We sell toys to retail chains, and they reopen our prices every year. For next season they want a remote control robot puppy for children of six and over, which does tricks on a living-room floor.

1. Volume: 100,000 sets a year, each a dog with its remote.
2. Cost: at most 16 euros a set from the factory, tooling apart. We expect to give away about 3 percent a year, so the design must leave room for that.
3. Tricks: push-ups, a bow, and sitting to give a paw, with each pose held. A leg swings a quarter turn in half a second or less.
4. Walking: forward on a smooth floor at 40 mm/s or more.
5. Size: the standing dog fits a box 280 mm long, 155 mm wide and 260 mm high inside.
6. Mass: dog and remote together weigh at most 750 g with their cells.
7. Character: it has lit eyes and a voice. It answers a pat on the head, a clap, and a hand held in front of it.
8. Power: a rechargeable 3.7 V supply, 3.3 W on average in play, and 40 minutes a charge. It charges from any USB Type-C lead in under three hours.
9. Rough hands: children will force the legs. A leg must give way at 0.5 N m or less without breaking, and the dog must still know where that leg is.
10. Safety: EN 71-1 and EN IEC 62115. Nothing that a child can grip comes off at a pull of 70 N. Cells can be reached only with a tool, and the screws stay with their door.
11. Remote: it works in one hand without being aimed, gives at least ten commands, and runs on cells sold in any shop.

**Design reasoning**

## What the tricks ask of a leg

I allow 550 g for the dog and 85 g for the remote. The dog then weighs 5.4 N.

- **Standing:** a hind paw touches the floor 64 mm behind its hip. A quarter of the weight there asks 1.35 N × 0.064 m = 0.09 N m.
- **Sitting with a paw raised:** one leg may carry half the weight at its full reach of 105 mm. That is 2.7 N × 0.105 m = 0.28 N m for a short time.
- **Speed:** a quarter turn in half a second is 180 degrees a second.
- **Forced by a child:** the leg must give way above 0.28 N m and below 0.5 N m. I aim at 0.4.

## Four stiff legs, and how they walk

| Question | Chosen | Rejected | Why |
|---|---|---|---|
| Joints | shoulders and hips only | driven knees as well | four more drives of about 35 g bring 635 g to 775 g, over the limit |
| Walking | one-way rollers in the paws | driven wheels | wheels need more motors, and wires across moving joints |
| Planes of the legs | fore and hind in one plane | fore and hind side by side | another 32 mm paw on each side makes 138 mm into 202 mm |
| Motors of a pair | one above the other | end to end | 14 mm more on each side gives 166 mm, over 155 mm |
| Drives | one drive of our own, used four times | bought servos | one set of moulds serves all corners, and the price stays in our hands |
| Remote link | radio | infrared | infrared must be aimed |

Each leg is one stiff link of two shells. The elbow and knee are only marked, by caps.

To walk, the hips swing 30 degrees forward and back. The hind roller sits 98 mm from the hip, so a stroke gives 98 × (sin 41° − sin 11°), or about 45 mm. Each roller has 16 ratchet teeth, so a 14 mm tyre can slip back 2.7 mm before it holds. Two such losses leave about 39 mm in 0.8 s, or 49 mm/s. The price is that the dog can't roll backward.

The axles are 85 mm apart and the legs are longer than that, so a paw can meet the other leg. The controller therefore keeps the shoulders within 195 degrees and the hips within 200.

## One drive for four corners

The motor is a 130 can motor: 13,000 rpm unloaded and 3.7 mN m at stall. Four spur stages of 4 : 1 give 256 : 1.

- **Speed:** at 0.7 mN m the motor turns at about 10,500 rpm, which gives 247 degrees a second at the leg. A fifth stage would leave under 80.
- **Steady torque:** 0.7 mN m × 256 × 0.66 = 0.12 N m, against 0.09 needed. Three stages would give only 0.03.
- **Peak torque:** with all four motors stalled the supply sags, and each takes about 1.2 A and gives about 2.7 mN m, or 0.46 N m at the leg.
- **Holding:** gear friction now helps. The 0.28 N m asks 0.28 / 256 × 0.66 = 0.7 mN m of the motor, so I leave out a brake.

The two motors of a pair lie across the body, one above the other, with 2.2 mm between their flats. Each plate holds its own motor's front and the other motor's rear bearing. Turned over, the same drive fits the other side.

## A clutch between child and gears

The output gear turns freely on the shaft and drives it through twelve ridges, 0.5 mm high with 50 degree flanks. A spring holds them together with 7.2 N/mm × 3.4 mm = 24.5 N. The flanks alone give 24.5 N × 6.9 mm × tan 50° = 0.2 N m, and friction must bring the rest. The grease thus sets the slip torque, which I must tune on first shots. That asks a friction of 0.25 to 0.3, high for greased plastics, so a stiffer spring may have to help.

At 0.4 N m the last gear pair carries 0.4 / 0.0126 = 32 N on a tooth. With module 0.7, a 4.3 mm face and a form factor of 0.3, the root sees 35 MPa; damp nylon yields at about 45, but many slips must be tested. The earlier stages carry less and keep module 0.5.

The position sensor sits on the shaft, on the leg's side of the clutch, so a slip loses no position.

## Cell, boards and wires

Forty minutes at 3.3 W is 2.2 Wh, or 600 mAh. A cell of just that size would fall short as it ages, so I pay more for a 14500 of 750 mAh, which still has 600 mAh after losing a fifth. Four stalled motors draw 4.7 A, so it must be a high-rate type, good for 6 A. An 18650 would weigh more than twice as much for run time that nobody asked for.

All motors stay in the torso, so no wire crosses a moving joint. Each drive has a six-core lead from the main board to its sensor board, which also carries the motor's driver. One lead with slack loops runs through the hollow neck to the eye board. The head is fixed, since no trick needs it to turn.

A touch foil and a microphone lie in the crown. An infrared lamp and its receiver look out through the visor.

## Materials and processes

At 100,000 sets a year every plastic shape pays for a mould, and the price aim favours plain moulds with few slides. Screw wells and bosses therefore run along the pull.

| Pieces | Material | Process |
|---|---|---|
| Torso, head, leg and remote shells, keys, caps, ears | ABS | injection moulded, mostly 1.6 to 1.8 mm walls |
| Gear cases and motor plates | ABS | injection moulded |
| Visor | smoked PC | injection moulded |
| Motor pinion, second and output gears, rollers | acetal | injection moulded |
| First and third gears, output shaft, pawls | PA6 | injection moulded |
| Tail and tyres | TPE | injection moulded |
| Key mats | silicone | compression moulded |
| Clutch and button springs | spring steel | coiled |
| Seven kinds of circuit board | FR4 | etched and populated |

Acetal and nylon alternate along the gear train, so each mesh pairs unlike plastics. Motors, sensors, cells, speaker, microphone, pins, clips and screws are bought.

## Building it round the seam

The torso parts on the level of the leg shafts, so finished pairs of drives drop into the lower shell with their legs on.

1. Build each drive with its leg, and screw left and right together.
2. Fit speaker, charge board, drives, button and main board into the lower torso.
3. Fit tail, collar and neck ring to the upper torso, and close the two head shells over the neck.
4. Screw the torso shut from below, then fit the cell and its door.

Both battery doors have captive screws in brass inserts. An outer leg shell comes off with two screws and bares the screw that holds the leg.

## Check against the brief

| Need | Verdict |
|---|---|
| 1 Volume | suited by process: all plastic pieces are moulded; mould cavities for 100,000 sets are to be worked out |
| 2 Cost | not costed; served by stiff legs, one drive for four corners and plain moulds; a costing must show 16 euros, with room for 3 percent a year, before release |
| 3 Tricks | quarter turn in 90 / 247 = 0.36 s at steady speed; starting, stopping and the poses to be tested |
| 4 Walking | 49 mm/s by calculation; grip to be tested |
| 5 Size | met: about 253 × 138 × 233 mm, in 280 × 155 × 260 |
| 6 Mass | met: 635 g, estimated, of 750 |
| 7 Character | all senses are provided; their reach is to be tested |
| 8 Power | 2.78 Wh / 3.3 W = 50 minutes from a new cell, and 0.8 × 50 = 40 from one that has lost a fifth; 750 / 350 mA = 2.1 h of charging, plus the taper: both to be tested; the 12.8 × 7 mm window takes any standard USB Type-C plug, and the charge board must carry the CC resistors |
| 9 Rough hands | aimed at 0.4 N m; to be tested, as it hangs on the grease |
| 10 Safety | tool and captive screws: met; pulls and standards to be tested |
| 11 Remote | thirteen commands against ten, two AAA cells: met; radio needs no aiming, but isn't in the model yet and must be chosen; grip and range to be tested |

Weak spots, all still open:

- The stiff legs can't fold, so the dog sits on three of them; the buyer must say if that counts as sitting, and hasn't yet.
- The legs have no hard stops; a child can push one against another until the clutch slips. Pinching of fingers must be checked to EN 71-1, and stops added to the torso if it can hurt.
- A 70 N sideways pull at a hind paw levers about 70 × 118 / 13 = 635 N onto the leg's screw. This is the first pull to try. By handbook the screw's 8 mm of full thread in damp nylon hold about π × 2.6 × 8 × 25 MPa = 1,600 N; if the pull still tears it out, an M3 machine screw in a steel nut moulded into the shaft must replace it before release, at the price of one more part in each leg.

The steel nut isn't in the model, where the leg screws hold in the nylon.

design.py (build123d, millimetres) builds the pieces and their assembly, and ends with product, the parts list, where each made piece names the folder of its shop programs. Its other words: bodies: what moves as one, the first standing still; joins: how the copies of a body hold; joints: a tree, each at 0 in the pose drawn; after: joints that move first; holds_by: the pair that keeps a setting, or hand, or load; stops: copies that meet at the end of a range; couples: gears, screws, belts and cables; followers: pushed along until they touch; rolls: how it runs on the floor; springs: their two ends; cables: drawn only; order: each copy with the way it comes from, and how far; show: about six seconds of the product at work; along: threaded on before the wire is fixed; beside: lies by the product; bends: pressed aside as the other moves; yearly: how many are made in a year; spec: the ratings, loads, sizes and flows of such a product; drives: what moves each axis; balances: it walks, flies, swims or balances. Part 1 of 4:

FILE: design.py
"""Remote-control stunt puppy: four motor-swung legs, a fixed head with lit eyes, and a wand remote."""

import math
from bisect import bisect
from functools import cache
from itertools import accumulate
from typing import NamedTuple

from build123d import *


# ================================================================ sizes
DRAFT, PIN_DRAFT = 1.5, 0.6  # skins; ribs, bosses and cores
WALL, THIN_WALL = 1.8, 1.6  # torso and head; legs and remote
LIP_H, LIP_IN, REBATE_IN = 1.0, 0.99, 0.93  # the stepped lip along a seam
CORNER_R, TIGHT_R, ROOT_R = 0.8, 0.6, 0.4  # inside corners between walls, and between thin ones; roots of ribs and bosses
PLAY = 0.15
FAR = 200  # beyond any piece

# 2.2 mm tapping screws in moulded bosses
SCREW_D, SCREW_L, LONG_SCREW_L, SCREW_HEAD, SCREW_HEAD_H = 2.2, 6.5, 9.5, 4.2, 1.8
PILOT_D, CLEAR_D, BOSS_D, WELL_D, TUBE_D, WELL_FLOOR = 1.78, 2.4, 4.6, 4.8, 7.2, 1.6
PIN_D, PIN_L, LONG_PIN_L = 2, 16, 18  # ISO 2338 pins: gear spindles and roller axles
LEAD_IN = 0.3

# Captive M2 screws of both battery doors: a washer on the waist keeps each in its door, and it runs in a brass insert
CAPTIVE_D, CAPTIVE_L, CAPTIVE_THREAD, CAPTIVE_WAIST, SUNK_HEAD, SUNK_IN = 2, 8, 2.8, 1.5, 3.8, 0.1  # ISO 7046 head, so far under the face
KEEPER, INSERT = (1.48, 4, 0.5), (3, 3)  # bore, outside, thickness; outside, length
INSERT_WELL, INSERT_BOSS_D = (4.4, 3.5), 7  # the well gives the screw room to back out of its insert

# stance
BODY_HEIGHT, BODY_PITCH = 89, 10.5  # the middle of the torso's seam; nose up
AXLE_X, LEG_Y = 42.5, 53  # shoulder and hip axes from the middle; the paws from the centre plane
NECK_X, NECK_Z, NECK_TILT, DECK_Z = 49, 32.5, 20, -1.5
BODY = Pos(0, 0, BODY_HEIGHT) * Rot(0, -BODY_PITCH, 0)
DECK = Pos(NECK_X, 0, NECK_Z) * Rot(0, NECK_TILT, 0)  # the head's frame; the flat that carries the collar lies at DECK_Z
HEAD = BODY * DECK
ALONG_X = Plane.YZ.location  # for features drawn along z that run along x


def plain(rows, above, below):
    """Rows (x, y0, y1, z0, z1) that are widest on the parting plane."""
    return tuple((*row, above, below, 0) for row in rows)


def centred(rows):
    """Rows (x, half width, z0, z1, above, below, widest line) that are the same left and right."""
    return tuple((x, -half, half, *rest) for x, half, *rest in rows)


def both_sides(points):
    """An outline from its half."""
    return [*points, *((x, -y) for x, y in reversed(points) if y)]


# A form is (rows, start, end). A row is (x, y0, y1, z0, z1, fullness above, fullness below, height of the widest line);
# fullness 2 is an ellipse, 3 is full. start and end are the depths of the domes that close it; 0 leaves that end square.

# ---------------------------------------------------------------- legs: x down the leg, y forward, z outward
class Leg(NamedTuple):
    axle: float  # along the torso
    swing: float  # forward of plumb, as it stands
    inset: float  # the seam leans in toward the torso by so much at the axle
    form: tuple
    plates: tuple  # outlines of the raised armour
    grooves: tuple  # outlines of the sunk bands
    cap: tuple  # x, y, height of its seat, turn of its slot
    paw: tuple  # x, y, toes up
    roller: tuple  # on the paw
    pawl: float  # degrees back round the roller from its top
    dowel: tuple  # locates the shells where the torso would hide a screw


FORE = Leg(
    AXLE_X, 12, 6.5,
    (plain([(-25, -26, 23.5, -6.5, 19.5), (0, -27, 23, -7.5, 19.5), (14, -29, 15, -8.5, 18.5), (28, -29, 6, -9, 16), (44, -26, 2.5, -9.5, 13),
            (60, -19.5, 6, -10.5, 11), (75, -10, 15, -11, 10.5), (87, -3, 20, -11, 10.5)], 2.2, 2.6), 25, 8),
    (((-32, 1), (-20, 1), (-11, 3), (0, 8), (5.5, 7), (6, -7), (11, -15), (18, -19), (18, -35), (-32, -35)),
     ((-32, 6), (-20, 7), (-10, 9), (-2, 14), (6, 13), (9, 32), (-32, 32)),
     ((40.5, -5), (42, 12), (66, 22), (72, 2), (62, -12), (54, -8), (46, -6.5)),
     ((40.5, -32), (40.5, -14), (45, -12), (52, -14.5), (57, -18), (57, -32))),
    (((33, -34), (39, -34), (40.5, 12), (35.5, 12)),),
    (34, -8.5, 13.5, 65), (84, 8.5, 2), (-5, -8.4), -35, (-16.5, 5.8, -7))
HIND = Leg(
    -AXLE_X, -52, 1,
    (plain([(-28, -26.5, 21.5, -13, 15), (0, -26, 21.5, -13, 16), (18, -24.5, 16.5, -13, 15), (36, -23, 6.5, -12, 13), (50, -25, 0.5, -11.5, 12),
            (62, -30.5, -4, -11.5, 12), (73, -27.5, -3, -11, 11), (85, -18.5, 3, -11, 11), (98, -12, 9, -11, 11)], 2.6, 2.6), 27, 8),
    (((-33, -5), (-20, -5), (-17, -10), (-10, -10.5), (-4, -5), (3, -5), (10, -12), (27, -10), (31, -32), (-33, -32)),
     ((-33, 2), (-15, 1.5), (-14.5, -5), (-13, -7), (-10.5, -7), (-9, -5), (-9, 1.3), (5, 1), (14, -7), (34, -5), (38.5, 3), (39, 14), (-9, 30), (-33, 26)),
     ((41, -17), (47, -18), (55, -21), (61, -25), (71, -19), (76, -37), (41, -37)),
     ((40.5, -12), (49, -14), (61, -20), (70, -14), (63, 3), (42, 9))),
    (),
    (34.5, -14, 14.5, 90), (94, 3.5, 27.5), (12.5, -9.3), 21, (-3, -17.5, -1))
PLATE_H, GROOVE_H = 0.9, 0.55
# the paw: x to the toes, y up
PAW_LOBES = (
    (plain([(-21, -15.5, 17.5, -16, 16), (-4, -15.5, 15, -16, 16), (14, -16, 8, -15.8, 15.8)], 2.7, 2.7), 13, 13),  # heel
    (plain([(-3.5, -14.5, 11, -15.9, 15.9), (24, -14.5, 10.5, -15.9, 15.9)], 2.8, 2.8), 13, 13),  # side toes
    (plain([(4, -13.2, 9.5, -9.5, 9.5), (27, -13.2, 9, -9.5, 9.5)], 2.2, 2.2), 10.5, 10.5))  # middle toe
SOLE, PAW_SCREW = -12, (4, -1)
INSTEP = (plain([(-10, -10, 10, 0, 11.3), (10, -10, 10, 0, 10.8)], 3.2, 3.2), 6.5, 7)
INSTEP_AT = Pos(2.5, 5.5) * Rot(0, 0, -33) * Rot(-90, 0, 0)
INSTEP_WALL, INSTEP_TAB = 1.3, (5, 22.6, 1.4)  # the tabs are trapped in both shells
INSTEP_OVAL, INSTEP_OVAL_X, INSTEP_OVAL_DEPTH = (4.5, 2.2), 0.5, 0.35  # half length and half width of the sunk oval on its top
CAP_D, CAP_T, CAP_SLOT, CAP_PEG, CAP_PEG_Y, CAP_BOSS_D, CAP_BOSS_IN = 18, 1.5, (9.5, 2.2), 2.4, 5.5, 19, 14.6
HUB_RING_D, HUB_FACE, HUB_AF, HUB_SEAT, HUB_BOSS_D, HUB_FLOOR = 26, -15.9, 8, -7.3, 12.5, 2.4  # the leg's socket on the shaft
HUB_SCREW_D, HUB_SCREW_L, HUB_SCREW_HEAD, HUB_PILOT_D, HUB_CLEAR_D = 2.9, 13, 7, 2.3, 3.1  # a tapping screw with a flange head
DOWEL_D, DOWEL_L, DOWEL_POST = 2.2, 4, 4.2
TYRE_D, ROLLER_D, ROLLER_W, ROLLER_HUB = 14, 10, 6, (4.2, 9.2)
SHUT_OFF = 4  # the lean where a mould's halves shut on each other, as in the roller's window in the sole
RATCHET_TEETH, RATCHET_ROOT, RATCHET_W = 16, 4.2, 8.8  # a ring of saw teeth on each side of the tyre lets the paw roll forward only
PAWL_LEAF, PAWL_BAR, PAWL_SLANT, PAWL_PRESS = (12, 1.3, 0.7), (4, 16, 1.5), 14, 0.45  # two leaves on a bar; they are drawn a little into the teeth

# ---------------------------------------------------------------- torso: x forward, z up from the seam
TORSO = (centred([(-78, 36, -37.5, 31.5, 2.7, 2.9, 0), (-42, 36.1, -39.5, 38.3, 2.8, 2.9, 0), (-22, 36, -39.5, 35.5, 2.95, 3, 0), (-4, 35.5, -39, 30, 2.75, 3, 0),
                  (12, 35.6, -38, 35.5, 2.6, 3, 0), (28, 36.2, -36.5, 47.5, 2.4, 2.9, 0), (45, 36.3, -34.5, 52, 2.4, 2.9, 0), (62, 36.3, -30.5, 49, 2.4, 2.9, 0),
                  (83.5, 34, -24, 40, 2.4, 2.9, 0)]), 30, 44)
# raised panels, as seen from above: half outline and height
BACK_PANELS = (([(-66, 0), (-65, 12), (-61, 19), (-52, 23), (-41, 24.5), (-29, 27), (-15, 29.5), (-3, 30), (8, 30), (22, 30), (38, 28), (44, 0)], 0.6),
               ([(-60, 0), (-59, 11), (-54, 18), (-44, 20), (-31, 22), (-17, 24), (-5, 24), (6, 24), (17, 24), (30, 24), (38, 0)], 1.2),
               ([(-9, 0), (-8, 6), (-4, 10.5), (4, 13.5), (14, 15.5), (24, 16), (32, 0)], 2.0))
BELLY_PANEL = ([(-52, 0), (-49, 14), (-40, 22), (-20, 27), (0, 25), (22, 24), (43, 25.5), (58, 22.5), (69, 22), (75.5, 16), (78, 0)], 0.7)
SHIELD, SHIELD_H = [(4, -18), (16.5, -8), (17.5, 0), (16, 10), (12, 26)], 1.5  # on the chest, as seen from the front: y, z
TORSO_SCREWS = ((-65, 16, 14), (0, 27, 12), (61.5, 25, -2))  # x, y each side, height of the joint
THRUST_Y, BRACE_X, BRACE_Y = 36.85, 8.2, 31  # a leg's hub leans on a pad outside the wall, and its gear case on two ribs inside
SOCKET_D, TAIL_ROOT, TAIL_SLANT = 15, (-64.5, 0, 35), 25
TAIL = (centred([(x, half, low, high, 2, 2, (low + high) / 2) for x, half, low, high in
                 [(-110, 3.9, 46, 55), (-103, 3.9, 45.2, 54.2), (-94, 3.6, 44.8, 52), (-86, 3.7, 44.8, 52.4), (-79, 3.9, 44, 52.4), (-72, 3.9, 38.5, 49.6),
                  (-66, 3.9, 30.5, 43), (-57, 3.9, 19, 32)]]), 5, 0)
TAIL_GROOVE = (centred([(x, 1.6, top - 1.3, top + 4, 2, 2, top + 1) for x, top in [(-103, 54), (-94, 52), (-86, 52.4), (-79, 52.4), (-73, 50.2)]]), 4, 4)
TAIL_NECK, TAIL_END, TAIL_TUBE, TAIL_PIN_L = 6, 17, (8.6, 22.5), 10  # the root runs through a tube and is pinned under it
BELLY_X, BELLY, BELLY_Z = -12, (71, 35), -41  # the flat round the battery door
DOOR, DOOR_T, DOOR_SCREW_X = (68, 32), 1.6, 30.5
BAY, BAY_ROOF = (53.5, 26), -23.2  # for a 14500 cell and its plug
CELL_D, CELL_L, CELL_Y, CELL_FOAM = 14.4, 52, -4.5, (24, 10, 2.5)  # 14500 with its protection board
DOOR_RIB_X, DOOR_RIB_Y, DOOR_RIB_TOP = 18, CELL_Y + CELL_D / 2 + 1.7, DOOR_T + 6
GROMMET_Y, PLUG = 1.5, (20, 5.4, 9.8)  # in the bay's roof; the cell's plug in its socket
CHARGE_BOARD, CHARGE_BOARD_X, CHARGE_CORNER, CHARGE_SCREW, CHARGE_LEAD = (15, 22, 1), -67.7, 4.5, (3, 7.5), (3.2, 0)  # in the rump
USB, USB_MOUTH, USB_TONGUE, USB_X = (6.8, 8.94, 3.2), (6.2, 8.34, 2.56), (4.45, 6.69, 0.7), -73  # USB Type-C receptacle, on the seam
USB_WINDOW = (12.8, 7)  # takes the 12.35 x 6.5 body of a USB Type-C plug
SPEAKER_X, SPEAKER_Z, CLAMP_Y, CLAMP_Z, CLAMP_T = 39, -27.4, 19, -23.6, 1.4
VENT_X, VENT_PITCH, VENT, VENTS = 32, 6, (2.4, 17), 5
BUTTON_D, BUTTON_TIP, BUTTON_RIM, BUTTON_BACK, BUTTON_EAR = 18.5, 86.5, 84, 76.6, (1.2, 24, 4)
BUTTON_PLAY, BUTTON_SEAT = 0.5, 84.4  # free travel before it meets the switch; the seat of its spring
RETURN_WIRE, RETURN_D, RETURN_COILS, RETURN_FREE = 0.3, 5, 6, 13  # the button's spring: 0.5 N as fitted
SWITCH_BOARD, SWITCH_BOARD_X, SWITCH_CASE, SWITCH_H, SWITCH_TRAVEL = (20, 18, 1), 70.5, 3.5, 5, 0.25
MAIN_BOARD, MAIN_BOARD_Z, MAIN_SCREW_Y = (62, 40, 1.2), 21, 10
DRIVE_SOCKET_Y, HEAD_SOCKET, SPEAKER_SOCKET, BUTTON_SOCKET, BUTTON_LEAD = 10.8, (16.6, -14.2), (10, -16), (10, -9.5), (-4, 6)
CHARGE_SOCKET, CELL_SOCKET_PITCH, CELL_SOCKET_H = (-17, -15), 3.96, 16.5  # the cell's socket hangs under the middle of the main board

# ---------------------------------------------------------------- head: x forward from its seam, z up from the deck
HEAD_SEAM = (0, 40.5, 12, 104, 2.7, 2.5, 56)
FACE = (centred([HEAD_SEAM, (12, 39.3, 13, 99.8, 2.5, 2.4, 52.5), (24, 36, 16, 93.7, 2.5, 2.3, 50.5), (35, 30.5, 21, 85.2, 2.35, 2.2, 51), (45, 25, 27.5, 80.9, 2.2, 2.1, 54),
                 (55, 22, 33.5, 82, 2.3, 2, 58), (64.2, 21.5, 38, 84, 2.3, 2, 60.5)]), 0, 19)
SKULL = (centred([(-38, 39.5, 17, 103.5, 2.5, 2.4, 60), HEAD_SEAM]), 38, 0)
VISOR = [(8, 0, 102.3), (7, 14, 101), (6, 24, 96.5), (5.5, 31, 90.5), (6.5, 35, 83.5), (11, 36.5, 78), (19, 35, 74.5), (28, 31, 74), (37, 22, 76.8), (40, 11, 80.5), (42, 0, 81.7)]
VISOR_APEX, VISOR_PROUD = (-5, 0, 85), 0.4  # its seat is a cone from this point
NOSE = (centred([(55, 8.2, 65.5, 79.6, 2.6, 1.7, 73), (69, 7.6, 66.1, 79, 2.6, 1.7, 73)]), 0, 6.5)
NOSE_WALL, NOSE_SCREW_Z, NOSE_BALL = 1.4, 73, ((54.9, 0, 71), 10.5)  # a ball rounds its front
NOSE_FLAT_Z = 65.9  # a flat under its tip leaves room in the seat for its gate's stub
VISOR_FRONT = (41.2, 45)  # an ellipse, seen from above, that blunts its lower edge
SEAT_LAND, SEAT_LAND_ROOM = (18.9, 30.5), (20, 73, 85)  # half of another that blunts its seat, about this x and between these heights
MOUTH_W, MOUTH_DEPTH, MOUTH_Z = 0.6, 0.35, (43, 66)
HEAD_SCREWS = ((18, 93.5, -5, 7), (25.5, 37.4, 9, 12))  # y each side, z, x of the joint, depth of the pilot
BROW_T, BROW_Z = 3.4, 77.5  # the strip behind the visor is thickened from this height up
MIC_X, MIC_Z, MIC_SLOT = -4.5, 97.5, (9, 1.8)
CROWN_GROOVE, CROWN_GROOVE_Z = 0.6, 95  # the slot runs on over the crown so deep, and out at this height
COLLAR = (((-1.2, 0), 32.3, 28.7, DECK_Z), ((-1, 0), 30.5, 27.9, 6), ((0, 0), 26.9, 26.5, 11))  # centre, half length, half width, height
COLLAR_DECK, NECK_D, NECK_TOP, NECK_FLANGE, NECK_SCREW_R, NECK_BORE = 9, 50, 33, (49.2, 2.4), 19.5, 13
NECK_POCKET = (31.5, 46.8, 1.1, 1.5)  # top, diameter there, spoke and corner radius
NECK_RIB_Y, NECK_LUG, NECK_BOSS, DECK_T = (11, 27.2), (14, 58), (5.4, 2.5), 3  # NECK_BOSS: its tip and its draft
EAR_X, EAR_Z, EAR_Y = -19, 77, 41.2
EAR = (plain([(-16, -15, 13.5, 0, 10.5), (0, -18.5, 14.5, 0, 10.5), (12, -21, 9, 0, 10), (25, -20.5, 4.5, 0, 9), (40, -16.5, 5.5, 0, 8.5), (57, -9.5, 7, 0, 8)], 2.3, 2.3), 17, 11)
EAR_STEM, EAR_PEG, EAR_RIB_Y, EAR_RIB, EAR_SPINE = 12, 7, 25, (2, 17), (44, 1.4)
EAR_CLIP, EAR_CLIP_Y, EAR_END_Y = (6, 12, 0.7), 21.8, 19.4  # DIN 6799 6
EAR_WASHER = (6.8, 11, 1.5)  # rubber; the clip squeezes it against the rib
EYE_BOARD, EYE_BOARD_T = [(-13.5, 29), (10, 29), (21, 6)], 1  # half its outline: up, across
EYE_BOARD_X, EYE_BOARD_Z, EYE_SCREW = 9, 74.5, (25, 64.5)
MASK, MASK_HALF, MASK_WALL = [(10, 68), (29, 68), (29, 74), (15, 88), (10, 88)], 23.5, 1.2  # seen from the side: x, z
EYE_SOCKET, CROWN_SOCKET = (0, -9), (0, 10)  # on the eye board
BEAM_Z, BEAM_WINDOW, BEAM_HALF, ECHO_Z = 84, (5, 4.4), 3.4, 91.5  # the infrared lamp has a chamber of its own, and its receiver stands above the mask
FILM = (17, 16, 0.2)  # spreads the light over each eye's dots
EYE_Y, EYE_Z, DOT_D, DOT_PITCH, DOT_ROWS = 13.5, 80.5, 1.3, 2.3, (4, 6, 7, 7, 6, 4)

# ---------------------------------------------------------------- leg drive: x toward the waist, z out from the centre plane
FINE, COARSE, SHIFT = 0.5, 0.7, 0.3  # modules; profile shift of the pinions
BACKLASH = {FINE: 0.1, COARSE: 0.15}
MOTOR_TEETH, FIRST_TEETH, PINION_TEETH, WHEEL_TEETH, LAST_TEETH, OUTPUT_TEETH = 9, 36, 10, 40, 9, 36
STAGE = WHEEL_TEETH / PINION_TEETH  # four stages of 4 : 1
SPINDLE_1 = (COARSE * (LAST_TEETH + OUTPUT_TEETH) / 2, 8)  # distance and direction from the output shaft
SPINDLE_2 = (FINE * (PINION_TEETH + WHEEL_TEETH) / 2, -43)  # from the first spindle
MOTOR_AXIS = (FINE * (MOTOR_TEETH + FIRST_TEETH) / 2, 35)  # from the first spindle
PLATE_IN, PLATE_OUT, CASE_FLOOR, CASE_WALL = 14.2, 15.8, 29.2, 1.5
PLATE = [(-17.6, 0), (-17.6, 9), (-8, 21), (38, 21), (38, 0)]
FIRST_GEAR, SECOND_GEAR, THIRD_GEAR = (16.2, 18.2, 20.95), (18.5, 20.7, 24), (21.05, 23.7, 29)  # wheel from, wheel to, pinion to
PINION_Z, OUTPUT_GEAR, PIN_Z = (16.1, 20.4), (24.5, 28.8), 14.8  # the output gear has room over the third gear's wheel to ride over the clutch's ridges
CLUTCH_Z, CLUTCH_D, CLUTCH_TEETH, CLUTCH_RISE, CLUTCH_FLANK = 27.3, 17, 12, 0.5, 50  # greased; slips near 0.4 N m
CLUTCH_RECESS = CLUTCH_D + 1.2  # in the output gear, with room for the gate's stub on the shaft's flange
STEM_D, STEM_END, STEM_FLAT, JOURNAL_D, COLLAR_D, COLLAR_END = 4, 9, 3.5, 9.6, 13.4, 36.5
CRUSH_RIB, CRUSH_RIB_Y = (0.14, 0.4), 0.8  # two on the stem's flat wedge it in the sensor's 4 mm D bore
CLIP_Z, CLIP, WASHER = 16, (3.2, 7, 0.6), (4.3, 9, 0.8)  # DIN 6799 3.2; ISO 7089 M4
SPRING_WIRE, SPRING_D, SPRING_COILS, SPRING_FREE = 0.9, 8, 2.5, 10.8
SPRING_Z, SPRING_SEAT, SPIGOT = CLIP_Z + CLIP[2] + WASHER[2], 24.8, (5.9, 19)  # the spring lies in a groove of the output gear, on a spigot that ends at this height
CASE_SCREWS, TIE_POST = ((4.5, 16.8), (4, -16.8), (-12, -10.5)), (35.2, 18)
CASE_DOWELS, CASE_DOWEL_L = ((-12, 10.5), (35.5, 0)), 4  # they enter the plate before the spindles do
LUG_X, LUG_Y, LUG_T = -13.5, 9.5, 2.8
SENSOR_BOARD, SENSOR_BOARD_X, SENSOR_Z, SENSOR_SCREW_Y, SENSOR = (19, 30, 1), 2, 11, 9.5, (11, 12, 2.1)
DRIVE_LEAD, MOTOR_LEAD, HOLE_PITCH = (7.6, -3.6), (7.6, 8.8), 2.4  # on the sensor board
MOTOR_D, MOTOR_FLATS, MOTOR_L, MOTOR_CAP, MOTOR_TABS, MOTOR_BOSS, MOTOR_SHAFT = 20.1, 15.1, 25, 5, 3, (6.1, 1.6), (2, 5.3)  # a 130 can
MOTOR_EDGE_R = 0.8

# ---------------------------------------------------------------- remote: x up the handle, z to its front
HANDLE = (tuple((x, -half, half, back, front, full, 2.6, 0) for x, half, back, front, full in
                [(0, 12, -15.5, 6.5, 2.8), (22, 13.7, -16.5, 7, 3), (54, 16.2, -17.5, 7.6, 3.2), (75, 18.4, -18.5, 8, 3.4), (96, 20.5, -19, 8, 3.4), (110, 22.2, -19.5, 8, 2.7),
                 (120, 24.2, -20, 8, 2), (127, 21.3, -20, 8, 2), (146, 19.5, -20, 8, 2)]), 8, 0)
HANDLE_END, MARK_X, MARK_D = 119.8, (59, 114.3), (9, 7.4)
PAD_X, PAD_D, PAD_TOP, PAD_FLANGE, PAD_SLOT, PAD_KEY_R, PAD_PEG_X = 91, 32, 7.3, (34, 9, 1.4, 3.1), 1.1, 9.5, 110.3
PAD_HUB, PAD_DIMPLE = 2.5, 0.2  # the slots end at the hub
PAD_PIVOT_D, PAD_PIVOT_R, PAD_PIVOT_GAP = 2.6, 0.7, 0.3  # the pivot's rounded foot meets the board at half a dome's travel
PAD_T, PAD_SKIRT, PAD_SLOT_DEPTH = 1.8, 1.7, 2.3  # below the slots the skirt is one ring
SCOOP = ((PAD_X, 16.6, 16.6, 5.2), (86.8, 21.8, 17.4, 8.4))  # centre, half length, half width, height
HANDLE_SCREWS, PAD_BOARD_SCREWS = ((9, 0), (115.5, 11), (115.5, -11)), ((75, 11.3), (75, -11.3), (107, 11.3), (107, -11.3))
PAD_BOARD, PAD_BOARD_Z = (38, 29, 1), -0.5
AAA_LEAD, PAD_SOCKET, KEY_LEAD = (-16, 6), (15.5, 0), (11, 0)  # on the boards
LID_X, LID_Z, LID_SCREW_X = (13.5, 78.5), -10, (18, 74)  # the battery door
AAA_D, AAA_L, AAA_X, AAA_Y, AAA_Z, AAA_BAY = 10.3, 44.3, 46, 5.4, -7.4, (49, 21.8, -2)  # two AAA cells
BAY_FILL = ((11.5, -1.2), (17.5, -5))  # where the bay's sides come too near the wall they join it: half length, top
CONTACT_T, CONTACT_PLUS, CONTACT_FREE = 0.4, 1.0, 7  # plate, button, and the cone spring's free height
CONTACT_MINUS = AAA_BAY[0] - AAA_L - CONTACT_PLUS + 0.3  # the spring, drawn a little into the cell that it presses
HOOD_AT = Pos(155.4, 0, -14.6) * Rot(0, 56, 0) * Rot(0, 0, 180)  # the middle of the keys' face; x to the front
HOOD = ((28.3, 0), (38.2, -16), (43.8, -27))  # radius, height
HOOD_NOTCH = [(46, -11.8), (32.1, -21.1), (30.8, -17.7), (27.8, -15.8), (20, -16), (18, -19), (17, -28), (46, -28)]
HOOD_FLOOR, HOOD_FLOOR_T, HOOD_FLOOR_R, HOOD_FLOOR_X = -14, 2, 34, 1.4
HOOD_BOSS_R, HOOD_SCREWS, HOOD_DOWEL = 30.5, (78, 138), 108  # degrees round from the front on each side
HOOD_GUSSET, HOOD_GUSSET_Y = [(126, -18.5), (140, -18.5), (153, -38)], 7  # seen from the side: x, z
DIMPLES, DIMPLE_D = ((52, -12.5), (75, -8.5), (88, -20.5)), 7  # degrees round from the front, height
GATE_FLAT = 0.3  # a flat on the bezel's rim leaves room for its gate's stub
BEZEL_D, BEZEL_T, BEZEL_SCREW_R, KEY_BOARD_Z, KEY_BOARD = 52, 1.4, 21, -7.5, (54, 1)
KEY_MID_D, KEY_R, KEY_OVAL, KEY_GAP, KEY_TOP, KEY_FLANGE = 16.5, 18, (6.2, 11.5), 1.8, 2, (0.7, 0.9)
KEY_STUD_Y, MAT_T, DOME_D, DOME_H, KEY_TRAVEL, PILL = 5.2, 0.7, 6, 2.8, 0.6, (3, 0.5)
REMOTE = Pos(-200, 45, 0.07) * Rot(0, 0, 35) * Rot(7, 0, 0) * Plane((0, 0, 0), x_dir=(0, 0, 1), z_dir=(0, -1, 0)).location

# ---------------------------------------------------------------- loudspeaker, microphone, grommet and cable tie, from their data sheets
SPEAKER_D = 28  # outside diameter
SPEAKER_H = 5  # depth over all
SPEAKER_RIM = 2  # width of the gasket on the rim
SPEAKER_RIM_H = 0.6  # gasket thickness
SPEAKER_TRAY = 2.6  # basket depth, rim to floor
SPEAKER_FLOOR = 22  # diameter of the basket's floor
SPEAKER_CUP = 13.5  # magnet cup diameter
SPEAKER_VENT = 2.2  # vents in the floor
ELECTRET_MIC_D = 6  # diameter of the can
ELECTRET_MIC_H = 2.2  # height of the can, without terminals and cloth (0.2)
ELECTRET_MIC_FELT = 4.4  # diameter of the dust cloth
ELECTRET_MIC_PORT = 0.8  # sound hole under the cloth
ELECTRET_MIC_PITCH = 2.2  # between the terminals
ELECTRET_MIC_PAD = 1.3  # solder pad
ELECTRET_MIC_PAD_T = 0.2  # how far the solder stands out behind
ELECTRET_MIC_PIN_D = 0.4  # pin diameter (a capsule without pins: within the solder)
ELECTRET_MIC_PIN_L = 0.2  # how far the pins stand out behind (without pins: the solder's height)
RUBBER_GROMMET_HOLE = 6  # hole in the panel
RUBBER_GROMMET_T = 1.5  # panel thickness
RUBBER_GROMMET_BORE = 4  # bore, for the cable
RUBBER_GROMMET_OD = 9  # flange diameter
RUBBER_GROMMET_F = 1.5  # flange thickness, each side
RUBBER_GROMMET_H = 4.5  # height over all
RUBBER_GROMMET_SKIN = 0  # skin that closes the bore at the outer face, 0 if open
CABLE_TIE_BUNDLE = 3.2  # diameter of the bundle that it is drawn round
CABLE_TIE_W = 2.5  # strap width
CABLE_TIE_T = 1  # strap thickness
CABLE_TIE_HEAD_L = 5  # head length, along the strap
CABLE_TIE_HEAD_W = 4.7  # width over all, across the head
CABLE_TIE_HEAD_H = 3.6  # head height, outward from the bundle

# ================================================================ sculpted bodies and moulded features
ROUND, TIP = 12, 0.002  # points to half a row; the share of a dome that is left off its tip
LEVEL = (0, 0, 0)  # a parting plane: its height at the origin, and its rise along x and y


def row_at(form, x):
    """The row at x, on a smooth curve through the given ones, drawn in by the domes."""
    rows, start, end = form
    k = min(max(bisect([r[0] for r in rows], x) - 1, 0), len(rows) - 2)
    before, a, b, after = (rows[min(max(k + i, 0), len(rows) - 1)] for i in (-1, 0, 1, 2))
    h, t = b[0] - a[0], (x - a[0]) / (b[0] - a[0])
    _, y0, y1, z0, z1, above, below, mid = (
        (1 + 2 * t) * (1 - t) ** 2 * p + t * t * (3 - 2 * t) * q + h * t * (1 - t) * ((1 - t) * (q - o) / (b[0] - before[0]) - t * (r - p) / (after[0] - a[0]))
        for o, p, q, r in zip(before, a, b, after))
    f = math.prod(math.sqrt(1 - (1 - gap / depth) ** 2) for gap, depth in ((x - rows[0][0], start), (rows[-1][0] - x, end)) if depth and gap < depth)
    return x, (y0 + y1) / 2, f * (y1 - y0) / 2, f * (z1 - mid), f * (mid - z0), above, below, mid


def spot(form, side, x, turn):
    """The skin's point at x, at an angle round the row. A half (side 1 or -1) leans in from the parting plane by the draft."""
    x, y, half, up, down, above, below, mid = row_at(form, x)
    c, s = math.cos(turn), math.sin(turn)
    high, n = (up, above) if s >= 0 else (down, below)
    r = (abs(c) ** n + abs(s) ** n) ** (-1 / n)
    lean = slope(DRAFT) * abs(side * high * r * s)
    first, last = form[0][0][0], form[0][-1][0]
    tips = bool(form[1]) * (last - x) - bool(form[2]) * (x - first)
    return Vector(x + lean * tips / (last - first), y + (half - lean) * r * c, mid + high * r * s)


def stations(form):
    """Places along a form at even steps over its skin."""
    rows, start, end = form
    first, last = rows[0][0] + TIP * start, rows[-1][0] - TIP * end
    along = lambda k: first + (last - first) * (1 - math.cos(math.pi * k / 80)) / 2
    guide = [(r[0], r[2], max(r[3:5])) for r in (row_at(form, along(k)) for k in range(81))]
    run = [0, *accumulate(math.dist(a, b) for a, b in zip(guide, guide[1:]))]
    count = min(max(round(run[-1] / 5), 14), 28)
    marks = [(min(bisect(run, s := run[-1] * k / count), 80), s) for k in range(count + 1)]
    return [along(i - (run[i] - s) / (run[i] - run[i - 1])) for i, s in marks]


def section(form, wall, side, past, x, way, lean=LEVEL):
    """The outline at x, a wall's thickness under the skin. way is -1 at the form's start and 1 at its end."""
    turns = [(side or 1) * min(max(k * math.pi / ROUND, 1e-6), math.pi - 1e-6) for k in range(ROUND + 1)] if side else [k * math.pi / ROUND - math.pi / 2 for k in range(2 * ROUND)]
    points, ways = [], []
    for turn in turns:
        p = spot(form, side, x, turn)
        ways.append(((spot(form, side, x, turn + 1e-7) - p) * 1e7).normalized())
        out = ways[-1].cross((spot(form, side, x + 1e-4, turn) - p) * 1e4).normalized()
        if way and form[1 + (way > 0)]:
            p = Vector(x - way * wall, p.Y, p.Z)
        elif way:
            p = Vector(x + way * past, p.Y, p.Z) - Vector(0, out.Y, out.Z) * (wall / (1 - out.X**2))
        else:
            p -= out * wall
        points.append(p - Vector(0, 0, side * past * math.cos(turn) ** 2))
    if not side:
        return Wire([Edge.make_spline(points, periodic=True, parameters=list(range(2 * ROUND + 1)))])
    for k in (0, -1):
        points[k] = Vector(points[k].X, points[k].Y, -side * past)
    ends = [Vector(ways[k].X * (not way), ways[k].Y, ways[k].Z) * (side * (points[k] - points[n]).length) for k, n in ((0, 1), (-1, -2))]
    sheared = lambda v, z: v + Vector(0, 0, z + lean[1] * v.X + lean[2] * v.Y)
    points, ends = [sheared(p, lean[0]) for p in points], [sheared(v, 0) for v in ends]
    return Wire([Edge.make_spline(points, ends, parameters=list(range(ROUND + 1)), scale=False), Edge.make_line(points[-1], points[0])])


@cache
def body(form, wall=0.0, side=0, past=0.0, lean=LEVEL):
    """The smooth solid of a form, or what lies a wall's thickness inside it; side 1 or -1 gives a half. It may run past its open face."""
    xs = stations(form)
    solid = Solid.make_loft([section(form, wall, side, past, x, (x == xs[-1]) - (x == xs[0]), lean) for x in xs])
    if not side:
        return solid
    flat = min(solid.faces(), key=lambda f: side * f.position_at(0.5, 0.5).Z if f.geom_type != GeomType.PLANE else FAR)
    faces = [f for f in solid.faces() if f != flat] + [Face(flat.outer_wire())]
    return Solid(Shell(faces))


def room(form, wall, side=0):
    """The hollow of a shell; it runs out past the seam and its lip."""
    return body(form, wall, side, LIP_H + 0.4)


def seam(form, wall, side, axis):
    """The open face of a form, a wall's thickness inside its skin."""
    return min(body(form, wall, side).faces().filter_by(axis), key=lambda f: abs(f.center().dot(axis.direction)))


def slope(angle):
    return math.tan(math.radians(angle))


def polar(r, angle, centre=(0, 0)):
    return centre[0] + r * math.cos(math.radians(angle)), centre[1] + r * math.sin(math.radians(angle))


def rod(d, z0, z1, at=(0, 0), draft=0.0):
    """A round post or hole along z, d across at z0; with draft it widens toward z1."""
    base, high = Plane((*at, z0), x_dir=(0.6, 0.8, 0), z_dir=(0, 0, z1 - z0)), abs(z1 - z0)
    return Solid.make_cone(d / 2, d / 2 + high * slope(draft), high, base) if draft else Solid.make_cylinder(d / 2, high, base)


def lead_in(d, z, way, at=(0, 0), size=LEAD_IN):
    """The chamfer at the mouth z of a hole that opens along way."""
    return rod(d - 0.2, z - way * (size + 0.1), z, at, 45)


def prism(points, z0, z1):
    return Solid.extrude(Face(Wire.make_polygon([(x, y, z0) for x, y in points])), (0, 0, z1 - z0))


def pad(length, width, z0, z1, at=(0, 0), draft=0.0, r=0.0):
    """A rib, block or pocket along z, length x width at z0, with corners of radius r; with draft it widens toward z1."""
    more = abs(z1 - z0) * slope(max(draft, 0))
    wide, narrow = (z1, z0) if draft > 0 else (z0, z1)
    face = Face.make_rect(length + 2 * more, width + 2 * more, Plane((*at, wide), x_dir=(1, 0, 0), z_dir=(0, 0, narrow - wide)))
    face = face.fillet_2d(r + more, face.vertices()) if r else face
    return Solid.extrude_taper(face, (0, 0, narrow - wide), abs(draft)) if draft else Solid.extrude(face, (0, 0, narrow - wide))


def beyond(z, way=1):
    """All that lies above z, or below it."""
    return pad(2 * FAR, 2 * FAR, z, z + way * FAR)


def level_edges(shape, z):
    """Its edges that lie level at the height z."""
    return shape.edges().filter_by(lambda e: all(abs((e @ t).Z - z) < 1e-3 for t in (0, 0.5, 1)))


def rounded(solid, z, r):
    """With its edges at the height z rounded."""
    return solid.fillet(r, level_edges(solid, z))


def hexagon(across, z0, z1):
    """Across its flats at z0; it narrows toward z1 by the draft."""
    face = Face(Wire.make_polygon([(*polar(across / math.sqrt(3), 60 * k), z0) for k in range(6)]))
    return Solid.extrude_taper(face, (0, 0, z1 - z0), PIN_DRAFT)


def coil(d, wire, length):
    """The room that a coil spring takes as fitted."""
    with BuildPart() as spring:
        with BuildSketch():
            Circle(d / 2)
            Circle(d / 2 - wire, mode=Mode.SUBTRACT)
        extrude(amount=length)
    return spring.part


def turned(profile):
    with BuildPart() as part:
        with BuildSketch(Plane.XZ):
            Polygon(*profile, align=None)
        revolve(axis=Axis.Z)
    return part.part


def within(shapes, limit):
    """Bosses and ribs, ended inside the wall that they stand on."""
    return (Part() + shapes & limit).solids()


class Screwed(NamedTuple):
    """A tapping screw between two shells. It runs along z (way 1 or -1) down a well, and into a boss that ends at z."""
    x: float
    y: float
    z: float
    way: int
    depth: float = 7  # of the pilot hole

    def tube(self, reach=50):
        return rod(TUBE_D, self.z + self.way, self.z - self.way * reach, self[:2], PIN_DRAFT)

    def well(self, reach=60):
        floor = self.z - self.way * WELL_FLOOR
        return [rod(WELL_D, floor, floor - self.way * reach, self[:2], PIN_DRAFT), rod(CLEAR_D, floor - self.way, self.z + self.way, self[:2]),
                rod(BOSS_D + 2 * PLAY, self.z, self.z + 1.5 * self.way, self[:2], 8)]

    def boss(self, reach=40):
        return rod(BOSS_D, self.z, self.z + self.way * reach, self[:2], PIN_DRAFT)

    def pilot(self, d=PILOT_D):
        return rod(d, self.z - self.way, self.z + self.way * self.depth, self[:2], -PIN_DRAFT)

    def insert_boss(self, reach):
        return rod(INSERT_BOSS_D, self.z + self.way * reach, self.z, self[:2], PIN_DRAFT)

    def insert_seat(self):
        """The well, the hole that takes the insert, and room under the screw's tip."""
        top = self.z + self.way * INSERT_WELL[1]
        return [rod(INSERT_WELL[0], top, self.z - self.way, self[:2], PIN_DRAFT), rod(INSERT[0], top, top + self.way * INSERT[1], self[:2]),
                rod(CLEAR_D, top, self.z + self.way * self.depth, self[:2])]

    def countersink(self):
        """The hole in a door."""
        return self.head() * turned([(0, 1), (SUNK_HEAD / 2 + SUNK_IN, 1), (SUNK_HEAD / 2 + SUNK_IN, 0), (SCREW_D / 2, (SCREW_D - SUNK_HEAD) / 2 - SUNK_IN), (SCREW_D / 2, -2), (0, -2)])

    def head(self, grip=WELL_FLOOR):
        return Pos(self.x, self.y, self.z - self.way * grip) * Rot(90 + 90 * self.way, 0, 0)


# ================================================================ legs
def paw_at(leg):
    x, y, toes = leg.paw
    return Pos(x, y) * Rot(0, 0, 90 + toes)


def on_paw(leg, point):
    return tuple((paw_at(leg) * Pos(*point)).position)[:2]


def leg_screws(leg):
    """At knee and paw, where a driver passes the torso; the outer shell then comes off and bares the hub's screw."""
    return [Screwed(*leg.cap[:2], 1, 1, 10), Screwed(*on_paw(leg, PAW_SCREW), -5, 1, 14)]


def roller_at(leg):
    """The roller's frame: the pawl meets it on +y, and it rolls clockwise."""
    return paw_at(leg) * Pos(*leg.roller) * Rot(0, 0, leg.pawl)


def pawl_at(leg):
    return roller_at(leg) * Pos(0, RATCHET_ROOT - PAWL_PRESS) * Rot(0, 0, -PAWL_SLANT) * Rot(-90, 0, 0)


def pawl_socket(leg, side):
    """A boss on the shell's wall, and the slot in it that grips one end of the pawl's bar."""
    (long, wide, thick), start = PAWL_BAR, ROLLER_HUB[1] / 2 + 0.3
    place = pawl_at(leg) * Pos(-PAWL_LEAF[0] - long / 2, 0, thick / 2) * Rot(90, 0, 0)
    return place * pad(long + 2.2, thick + 2.2, side * start, side * 20, draft=PIN_DRAFT), place * pad(long, thick - 0.06, side * (wide / 2 + 0.1), side * (start - 1), draft=0.5)


def cap_at(leg):
    x, y, z, turn = leg.cap
    return Pos(x, y, z) * Rot(0, 0, turn)


def leg_half(leg, side):
    """All that lies on one side of the leg's seam."""
    return Pos(0, 0, -leg.inset) * Rot(0, -math.degrees(math.atan2(leg.inset, leg.paw[0])), 0) * beyond(0, side)


def limb_body(leg, wall, side, past=0.0):
    return body(leg.form, wall, side, past, (-leg.inset, leg.inset / leg.paw[0], 0))


@cache
def paw_lobes(leg, wall, side, past=0.0):
    """Heel and toes, flat at the sole."""
    under = Pos(0, SOLE + wall) * Rot(90 - side * DRAFT, 0, 0) * beyond(0)
    lean = (0, *polar(leg.inset / leg.paw[0], -90 - leg.paw[2]))
    return [paw_at(leg) * (body(lobe, wall, side, past, lean) - under) for lobe in PAW_LOBES]


def cap_boss(leg, wall, side, past=0.0):
    top = leg.cap[2] if side > 0 else CAP_BOSS_IN
    return rod(CAP_BOSS_D - 2 * wall, side * (top - wall), -side * 20, leg.cap[:2], 1) & Pos(0, 0, -side * past) * leg_half(leg, side)


def leg_openings(leg, side):
    """The windows for the instep cover and the roller; the roller's widens toward the seam."""
    tabs = pad(INSTEP_TAB[0] + 2 * PLAY, INSTEP_TAB[1] + 2 * PLAY, -PLAY / 2, INSTEP_TAB[2] + PLAY / 2)
    return [*(paw_at(leg) * INSTEP_AT * shape for shape in (body(INSTEP, -PLAY, 1, PLAY), tabs)),
            *(rod(d, side * half, -side * half, on_paw(leg, leg.roller), SHUT_OFF) for d, half in ((TYRE_D + 1.4, ROLLER_W / 2 + 0.5), (ROLLER_D + 1.2, ROLLER_HUB[1] / 2 + 0.3)))]


def hub_socket():
    return [hexagon(HUB_AF + 0.1, HUB_FACE - 0.3, HUB_SEAT), rod(HUB_AF, HUB_FACE + 1, HUB_FACE - 0.1, draft=45)]

@cache
def leg_shell(leg, side):
    """The outer (side 1) or inner (side -1) shell of a right leg."""
    axle, screws, other = on_paw(leg, leg.roller), leg_screws(leg), leg_half(leg, -side)
    past, reach, (*dowel, joint) = LIP_H + 0.4, side * 30, leg.dowel
    with BuildPart() as shell:
        add(limb_body(leg, 0, side))
        for outline in leg.grooves:
            add(prism(outline, -reach, reach) - limb_body(leg, GROOVE_H, side, past), mode=Mode.SUBTRACT)
        for outline in leg.plates if side > 0 else leg.plates[2:]:
            add(limb_body(leg, -PLATE_H, side) & prism(outline, -reach, reach))
        add(cap_boss(leg, 0, side))
        if side < 0:
            add(rod(HUB_RING_D, HUB_FACE, HUB_FACE + 4.4, draft=20))
        for lobe in paw_lobes(leg, 0, side):
            add(lobe)
        for hollow in (limb_body(leg, THIN_WALL, side, past), cap_boss(leg, THIN_WALL, side, 1), *paw_lobes(leg, THIN_WALL, side, past)):
            add(hollow, mode=Mode.SUBTRACT)

        # bosses
        stems = [s.boss(26) if side > 0 else s.tube(22) for s in screws]
        seat = paw_at(leg) * INSTEP_AT * Pos(0, 0, INSTEP_TAB[2] / 2) * Rot(-90 * side, 0, 0) * pad(INSTEP_TAB[0] + 3, INSTEP_TAB[2] + 3, -9, -20, draft=PIN_DRAFT)
        heel, toes, _ = paw_lobes(leg, 1, side, 0.5)
        add(within([rod(DOWEL_POST, joint, side * 24, dowel, PIN_DRAFT)], limb_body(leg, 1, side, 0.5) + other))
        add(within(stems[:1], cap_boss(leg, 1, side, 10)))
        socket, slot = pawl_socket(leg, side)
        add(within([stems[1], seat, socket, rod(BOSS_D, side * (ROLLER_HUB[1] / 2 + 0.3), reach, axle, PIN_DRAFT)], heel + toes + other))
        add([rod(PIN_D + 0.05, 0, side * (PIN_L / 2 + 0.2), axle), lead_in(PIN_D + 0.05, side * (ROLLER_HUB[1] / 2 + 0.3), -side, axle), slot], mode=Mode.SUBTRACT)
        for opening in leg_openings(leg, side):
            add(opening, mode=Mode.SUBTRACT)
        if side > 0:
            add([*(s.pilot() for s in screws), rod(DOWEL_D + PLAY, joint - 1, joint + DOWEL_L + 3, dowel, -PIN_DRAFT)], mode=Mode.SUBTRACT)
            add([cap_at(leg) * rod(CAP_PEG - 0.05, -4, 1, (0, y)) for y in (-CAP_PEG_Y, CAP_PEG_Y)], mode=Mode.SUBTRACT)
        else:
            gussets = [Rot(0, 0, turn) * pad(HUB_RING_D, 1.1, HUB_SEAT, HUB_FACE + 1, draft=PIN_DRAFT) for turn in (0, 60, 120)]
            add([rod(HUB_BOSS_D, HUB_SEAT + HUB_FLOOR, HUB_FACE + 1, draft=1), *gussets, rod(DOWEL_D, joint, joint + DOWEL_L, dowel, -1.5)])
            add([*hub_socket(), rod(HUB_CLEAR_D, HUB_SEAT - 1, 0), *(cut for s in screws for cut in s.well(20))], mode=Mode.SUBTRACT)
    return shell.part


def make_right_fore_outer():
    return leg_shell(FORE, 1)


def make_right_fore_inner():
    return leg_shell(FORE, -1)


def make_right_hind_outer():
    return leg_shell(HIND, 1)


def make_right_hind_inner():
    return leg_shell(HIND, -1)


def make_left_fore_outer():
    return mirror(leg_shell(FORE, 1), Plane.XY)


def make_left_fore_inner():
    return mirror(leg_shell(FORE, -1), Plane.XY)


def make_left_hind_outer():
    return mirror(leg_shell(HIND, 1), Plane.XY)


def make_left_hind_inner():
    return mirror(leg_shell(HIND, -1), Plane.XY)


def make_joint_cap():
    with BuildPart() as cap:
        add(rod(CAP_D, 0, CAP_T, draft=-DRAFT))
        fillet(cap.edges().group_by(Axis.Z)[-1], 0.5)
        with BuildSketch():
            RectangleRounded(*CAP_SLOT, 0.6)
        extrude(amount=CAP_T, mode=Mode.SUBTRACT)
        add([rod(CAP_PEG - 0.1, 0, -2.8, (0, y)) for y in (-CAP_PEG_Y, CAP_PEG_Y)])
        chamfer(cap.edges().group_by(Axis.Z)[0], 0.3)
    return cap.part


def make_instep_cover():
    with BuildPart() as cover:
        add(body(INSTEP, 0, 1))
        add(pad(*INSTEP_TAB[:2], 0, INSTEP_TAB[2]))
        add(body(INSTEP, INSTEP_WALL, 1, 0.5), mode=Mode.SUBTRACT)
        oval = Face(Wire([Edge.make_ellipse(*INSTEP_OVAL, Plane((INSTEP_OVAL_X, 0, 5)))]))
        add(Solid.extrude(oval, (0, 0, 10)) - body(INSTEP, INSTEP_OVAL_DEPTH, 1, 0.5), mode=Mode.SUBTRACT)
    return cover.part


def make_roller():
    with BuildPart() as roller:
        with BuildSketch():
            Polygon(*(polar(r, 90 + k * 360 / RATCHET_TEETH) for k in range(RATCHET_TEETH) for r in (ROLLER_D / 2 - 0.05, RATCHET_ROOT)), align=None)
        extrude(amount=RATCHET_W / 2, both=True)
        Cylinder(ROLLER_D / 2, ROLLER_W - 0.6)
        for way in (-1, 1):
            add(rod(ROLLER_HUB[0] + 2.1, way * 0.8, way * ROLLER_W, draft=1), mode=Mode.SUBTRACT)
            add(rod(ROLLER_HUB[0] - 0.1, way * ROLLER_HUB[1] / 2, 0, draft=PIN_DRAFT))
        Cylinder(PIN_D / 2 + 0.1, 2 * ROLLER_W, mode=Mode.SUBTRACT)
        add([lead_in(PIN_D + 0.2, way * ROLLER_HUB[1] / 2, way) for way in (-1, 1)], mode=Mode.SUBTRACT)
    return roller.part


def make_pawl():
    """Two leaves that straddle the tyre; their tips lie at the origin."""
    (long, wide, thick), bar = PAWL_LEAF, PAWL_BAR
    with BuildPart() as pawl:
        add(pad(*bar[:2], 0, bar[2], (-long - bar[0] / 2, 0), r=0.6))
        chamfer(pawl.edges().group_by(Axis.Z)[-1], LEAD_IN)
        with BuildSketch():
            with Locations(*((-long / 2 - 0.7, way * (RATCHET_W - wide) / 2) for way in (-1, 1))):
                Rectangle(long + 1, wide)
        extrude(amount=thick)
    return pawl.part


def make_tyre():
    with BuildPart() as tyre:
        Cylinder(TYRE_D / 2, ROLLER_W - 0.6)
        fillet(tyre.edges().filter_by(GeomType.CIRCLE), 1)
        Cylinder(ROLLER_D / 2 - 0.12, ROLLER_W, mode=Mode.SUBTRACT)  # it is stretched onto the roller
    return tyre.part


# ================================================================ torso
TAIL_AT = Pos(*TAIL_ROOT) * Rot(0, -TAIL_SLANT, 0)
TAIL_PIN_AT = Pos(TAIL_ROOT[0] - TAIL_PIN_L / 2, 0, TAIL_TUBE[1] - PIN_D / 2) * ALONG_X  # it is pressed in from the front, down the length of the open shell
RETURN_FITTED = BUTTON_SEAT - SWITCH_BOARD_X - SWITCH_BOARD[2] - SWITCH_CASE
DOOR_Z, ROOF_TOP, CHARGE_BOARD_Z = BELLY_Z + DOOR_T, BAY_ROOF + THIN_WALL, -USB[2] / 2 - CHARGE_BOARD[2]


def torso_screws():
    return [Screwed(x, way * y, z, 1, 9 if z > 0 else 15) for x, y, z in TORSO_SCREWS for way in (-1, 1)]


def door_screws():
    return [Screwed(BELLY_X + way * DOOR_SCREW_X, 0, DOOR_Z, 1, 7.5) for way in (-1, 1)]


def charge_screws():
    return [Screwed(CHARGE_BOARD_X + CHARGE_SCREW[0], way * CHARGE_SCREW[1], CHARGE_BOARD_Z, -1) for way in (-1, 1)]


def lug_screws():
    return [Screwed(end * (AXLE_X - LUG_X), way * LUG_Y, -LUG_T / 2, -1, 15) for end in (-1, 1) for way in (-1, 1)]


def clamp_screws():
    return [Screwed(SPEAKER_X, way * CLAMP_Y, CLAMP_Z, -1, 6) for way in (-1, 1)]


def board_screws():
    return [Screwed(0, way * MAIN_SCREW_Y, MAIN_BOARD_Z, -1) for way in (-1, 1)]


def neck_screws():
    return [Screwed(*polar(NECK_SCREW_R, 45 + 90 * k), DECK_Z, 1, 10.5) for k in range(4)]


def shield():
    return ALONG_X * prism([*SHIELD, *((-y, z) for y, z in reversed(SHIELD))], 60, 100)


def seam_notches():
    """Half-round seats in both shells, for the drives' collars, the charging plug and the power button."""
    across = [Pos(end * AXLE_X) * Rot(way * 90, 0, 0) * rod(COLLAR_D + 0.2, 25, 45) for end in (-1, 1) for way in (-1, 1)]
    window = ALONG_X * pad(*USB_WINDOW, USB_X, -90, r=USB_WINDOW[1] / 2 - 0.5)
    return [*across, window, ALONG_X * rod(BUTTON_D + 0.5, BUTTON_BACK - 1, 95), pad(2.2, BUTTON_EAR[1] + 0.6, -BUTTON_EAR[2] / 2 - 0.2, BUTTON_EAR[2] / 2 + 0.2, (BUTTON_BACK + BUTTON_EAR[0] - 1.1, 0))]


def thrust_pads(side):
    faces = pad(2 * FAR, 2 * THRUST_Y, 0, side * HUB_RING_D, draft=-PIN_DRAFT)
    return [Pos(end * AXLE_X) * Rot(way * 90, 0, 0) * rod(HUB_RING_D, 25, 45) & faces for end in (-1, 1) for way in (-1, 1)]


def case_braces(side):
    spots = [(end * AXLE_X + step * BRACE_X, way * (BRACE_Y + 4)) for end in (-1, 1) for step in (-1, 1) for way in (-1, 1)]
    return [pad(1.2, 8, (LIP_H + 0.3) * side, side * 32, at, PIN_DRAFT) for at in spots]


def button_stops(side):
    return [pad(5, 2, (LIP_H + 0.2) * (side > 0), side * 14, (BUTTON_BACK + BUTTON_EAR[0] + 2.5, way * (BUTTON_D / 2 + 1.8)), PIN_DRAFT) for way in (-1, 1)]


def tail_socket(wall):
    return rod(SOCKET_D - 2 * wall, 44, 12, TAIL_ROOT[:2], 3) - TAIL_AT * beyond(-1.5 * wall)


def over_deck(wall):
    return DECK * pad(90, 90, DECK_Z - wall, 40)


def smooth_prism(points, z0, z1):
    outline = Edge.make_spline([Vector(x, y, z0) for x, y in points], periodic=True)
    return Solid.extrude(Face(Wire([outline])), (0, 0, z1 - z0))


def make_upper_torso():
    deck_holes = [pad(CLEAR_D + 1.2, CLEAR_D, 20, 45, tuple((DECK * s.head(DECK_T / 2)).position)[:2], r=1.1) for s in neck_screws()]  # slots, as the screws lean to the pull
    with BuildPart() as shell:
        add(body(TORSO, 0, 1))
        for outline, height in BACK_PANELS:
            add(body(TORSO, -height, 1) & smooth_prism(both_sides(outline), 10, 70))
        add(body(TORSO, -SHIELD_H, 1) & shield())
        add([tail_socket(0), *thrust_pads(1)])
        add(over_deck(0), mode=Mode.SUBTRACT)
        for hollow, r in ((room(TORSO, WALL, 1) - over_deck(DECK_T), DECK_T / 2), (tail_socket(WALL), CORNER_R)):
            add(hollow.fillet(r, hollow.faces().filter_by(GeomType.PLANE).sort_by(Axis.Z)[-1].edges()), mode=Mode.SUBTRACT)
        extrude(seam(TORSO, REBATE_IN, 1, Axis.Z), LIP_H + 0.2, dir=(0, 0, 1), mode=Mode.SUBTRACT)

        # bosses and ribs
        keeper = pad(6, 1.2, SWITCH_BOARD[1] / 2 + 0.2, 30, (SWITCH_BOARD_X, 0), PIN_DRAFT)
        add(within([*(s.boss(40) for s in torso_screws()), keeper, *button_stops(1), *case_braces(1)], body(TORSO, 1.3, 1, 0.2) + beyond(0, -1) - over_deck(1)))
        add(rod(*TAIL_TUBE, 45, TAIL_ROOT[:2], PIN_DRAFT) - TAIL_AT * beyond(-WALL / 2))
        add([s.pilot() for s in torso_screws()], mode=Mode.SUBTRACT)
        add([*deck_holes, rod(NECK_BORE, 20, 45, (NECK_X, 0)), rod(TAIL_NECK, TAIL_END, 45, TAIL_ROOT[:2], PIN_DRAFT)], mode=Mode.SUBTRACT)
        for notch in seam_notches():
            add(notch, mode=Mode.SUBTRACT)
    return shell.part


def belly_flat(wall):
    return pad(BELLY[0] - wall, BELLY[1] - wall, BELLY_Z + wall, -33 + wall, (BELLY_X, 0), 35, 6 - wall / 2)


def bay(more):
    """The battery bay, open downward; more gives the outside of its walls."""
    box = pad(BAY[0] + 2 * more, BAY[1] + 2 * more, BAY_ROOF + more, BELLY_Z + (1 if more else -1), (BELLY_X, 0), 1, 1.5 + more)
    return rounded(box, BAY_ROOF + more, CORNER_R + more)


def vents():
    return [pad(*VENT, -20, -45, (VENT_X + k * VENT_PITCH, 0), r=1) for k in range(VENTS)]


def post_core(screw, more=0.0):
    return rod(3.2 + 2 * more, screw.z - screw.depth - 1.5 + more, BAY_ROOF - 1, screw[:2], PIN_DRAFT)


def make_lower_torso():
    board = SWITCH_BOARD
    with BuildPart() as shell:
        add(body(TORSO, 0, -1))
        extrude(seam(TORSO, LIP_IN, -1, Axis.Z), LIP_H, dir=(0, 0, 1))
        add(body(TORSO, -SHIELD_H, -1) & shield())
        add(body(TORSO, -BELLY_PANEL[1], -1) & smooth_prism(both_sides(BELLY_PANEL[0]), -1, -60))
        add([belly_flat(0), *thrust_pads(-1)])
        add(room(TORSO, WALL, -1), mode=Mode.SUBTRACT)
        add(belly_flat(WALL), mode=Mode.SUBTRACT)
        add(vents(), mode=Mode.SUBTRACT)

        # battery bay and door seat
        add(pad(DOOR[0] + 3.6, DOOR[1] + 3, DOOR_Z + THIN_WALL, BELLY_Z + 1, (BELLY_X, 0), r=5))
        add(bay(THIN_WALL))
        fillet(shell.edges(Select.NEW), CORNER_R)
        add([s.insert_boss(s.depth + 1.2) for s in door_screws()])
        add([rod(5.8, s.z, BAY_ROOF, s[:2], PIN_DRAFT) for s in board_screws()])
        add([bay(0), pad(DOOR[0] + 0.4, DOOR[1] + 0.4, DOOR_Z, BELLY_Z - 1, (BELLY_X, 0), r=4.2)], mode=Mode.SUBTRACT)
        add([post_core(s) for s in board_screws()], mode=Mode.SUBTRACT)
        add([rod(RUBBER_GROMMET_HOLE, BAY_ROOF - 1, ROOF_TOP + 1, (0, GROMMET_Y)), rod(RUBBER_GROMMET_OD + 1, BAY_ROOF - 1, ROOF_TOP - RUBBER_GROMMET_T, (0, GROMMET_Y))], mode=Mode.SUBTRACT)

        # posts, speaker seat and board guides
        seat = rod(SPEAKER_D + 2.6, SPEAKER_Z + 1, -40, (SPEAKER_X, 0), PIN_DRAFT) - rod(SPEAKER_D + 0.3, SPEAKER_Z, -20, (SPEAKER_X, 0)) - rod(SPEAKER_D - 2.4, -20, -45, (SPEAKER_X, 0), -PIN_DRAFT)
        slot = pad(board[2] + 0.2, board[0] + 0.3, -board[1] / 2, 10, (SWITCH_BOARD_X + board[2] / 2, 0), 0.5)
        guides = [pad(4, 3, 0, -25, (SWITCH_BOARD_X + board[2] / 2, way * (board[0] / 2 + 0.2)), PIN_DRAFT) - slot for way in (-1, 1)]
        gussets = [pad(11.5, 1.2, -LUG_T, -35, (SWITCH_BOARD_X - 7, way * LUG_Y), PIN_DRAFT) for way in (-1, 1)]
        posts = [rod(4.2, s.z, -45, s[:2], PIN_DRAFT) for s in lug_screws() + clamp_screws() + charge_screws()]
        add(within([*(s.tube(60) for s in torso_screws()), *posts, seat, *guides, *gussets, *button_stops(-1), *case_braces(-1)], body(TORSO, 1.3, -1, 0.2) + beyond(0)))
        add(seat & belly_flat(1.3))
        add([cut for s in torso_screws() for cut in s.well()], mode=Mode.SUBTRACT)
        add([s.pilot() for s in lug_screws() + clamp_screws() + board_screws() + charge_screws()], mode=Mode.SUBTRACT)
        add([cut for s in door_screws() for cut in s.insert_seat()], mode=Mode.SUBTRACT)
        for notch in seam_notches():
            add(notch, mode=Mode.SUBTRACT)
    return shell.part


def make_battery_door():
    with BuildPart() as door:
        with BuildSketch():
            RectangleRounded(*DOOR, 4)
        extrude(amount=DOOR_T)
        with Locations(-Plane.XY), GridLocations(2 * DOOR_SCREW_X, 0, 2, 1):
            CounterSinkHole(SCREW_D / 2, SUNK_HEAD / 2 + SUNK_IN, DOOR_T, 90)
        # two ribs keep the cell to its side of the bay
        add([pad(1.2, 3, DOOR_RIB_TOP, DOOR_T, (way * DOOR_RIB_X, DOOR_RIB_Y), 1) for way in (-1, 1)])
    return door.part


def make_speaker_clamp():
    rim = SPEAKER_Z - CLAMP_Z + 1.1  # the back of the speaker's rim
    with BuildPart() as clamp:
        with BuildSketch():
            Circle(SPEAKER_D / 2 - 0.1)
            SlotCenterToCenter(2 * CLAMP_Y, 6, rotation=90)
            with GridLocations(0, 2 * CLAMP_Y, 1, 2):
                Circle(CLEAR_D / 2, mode=Mode.SUBTRACT)
        extrude(amount=CLAMP_T)
        add(rod(SPEAKER_D - 0.2, 0, rim))
        add(rod(SPEAKER_D - 3.4, rim, CLAMP_T), mode=Mode.SUBTRACT)
    return clamp.part
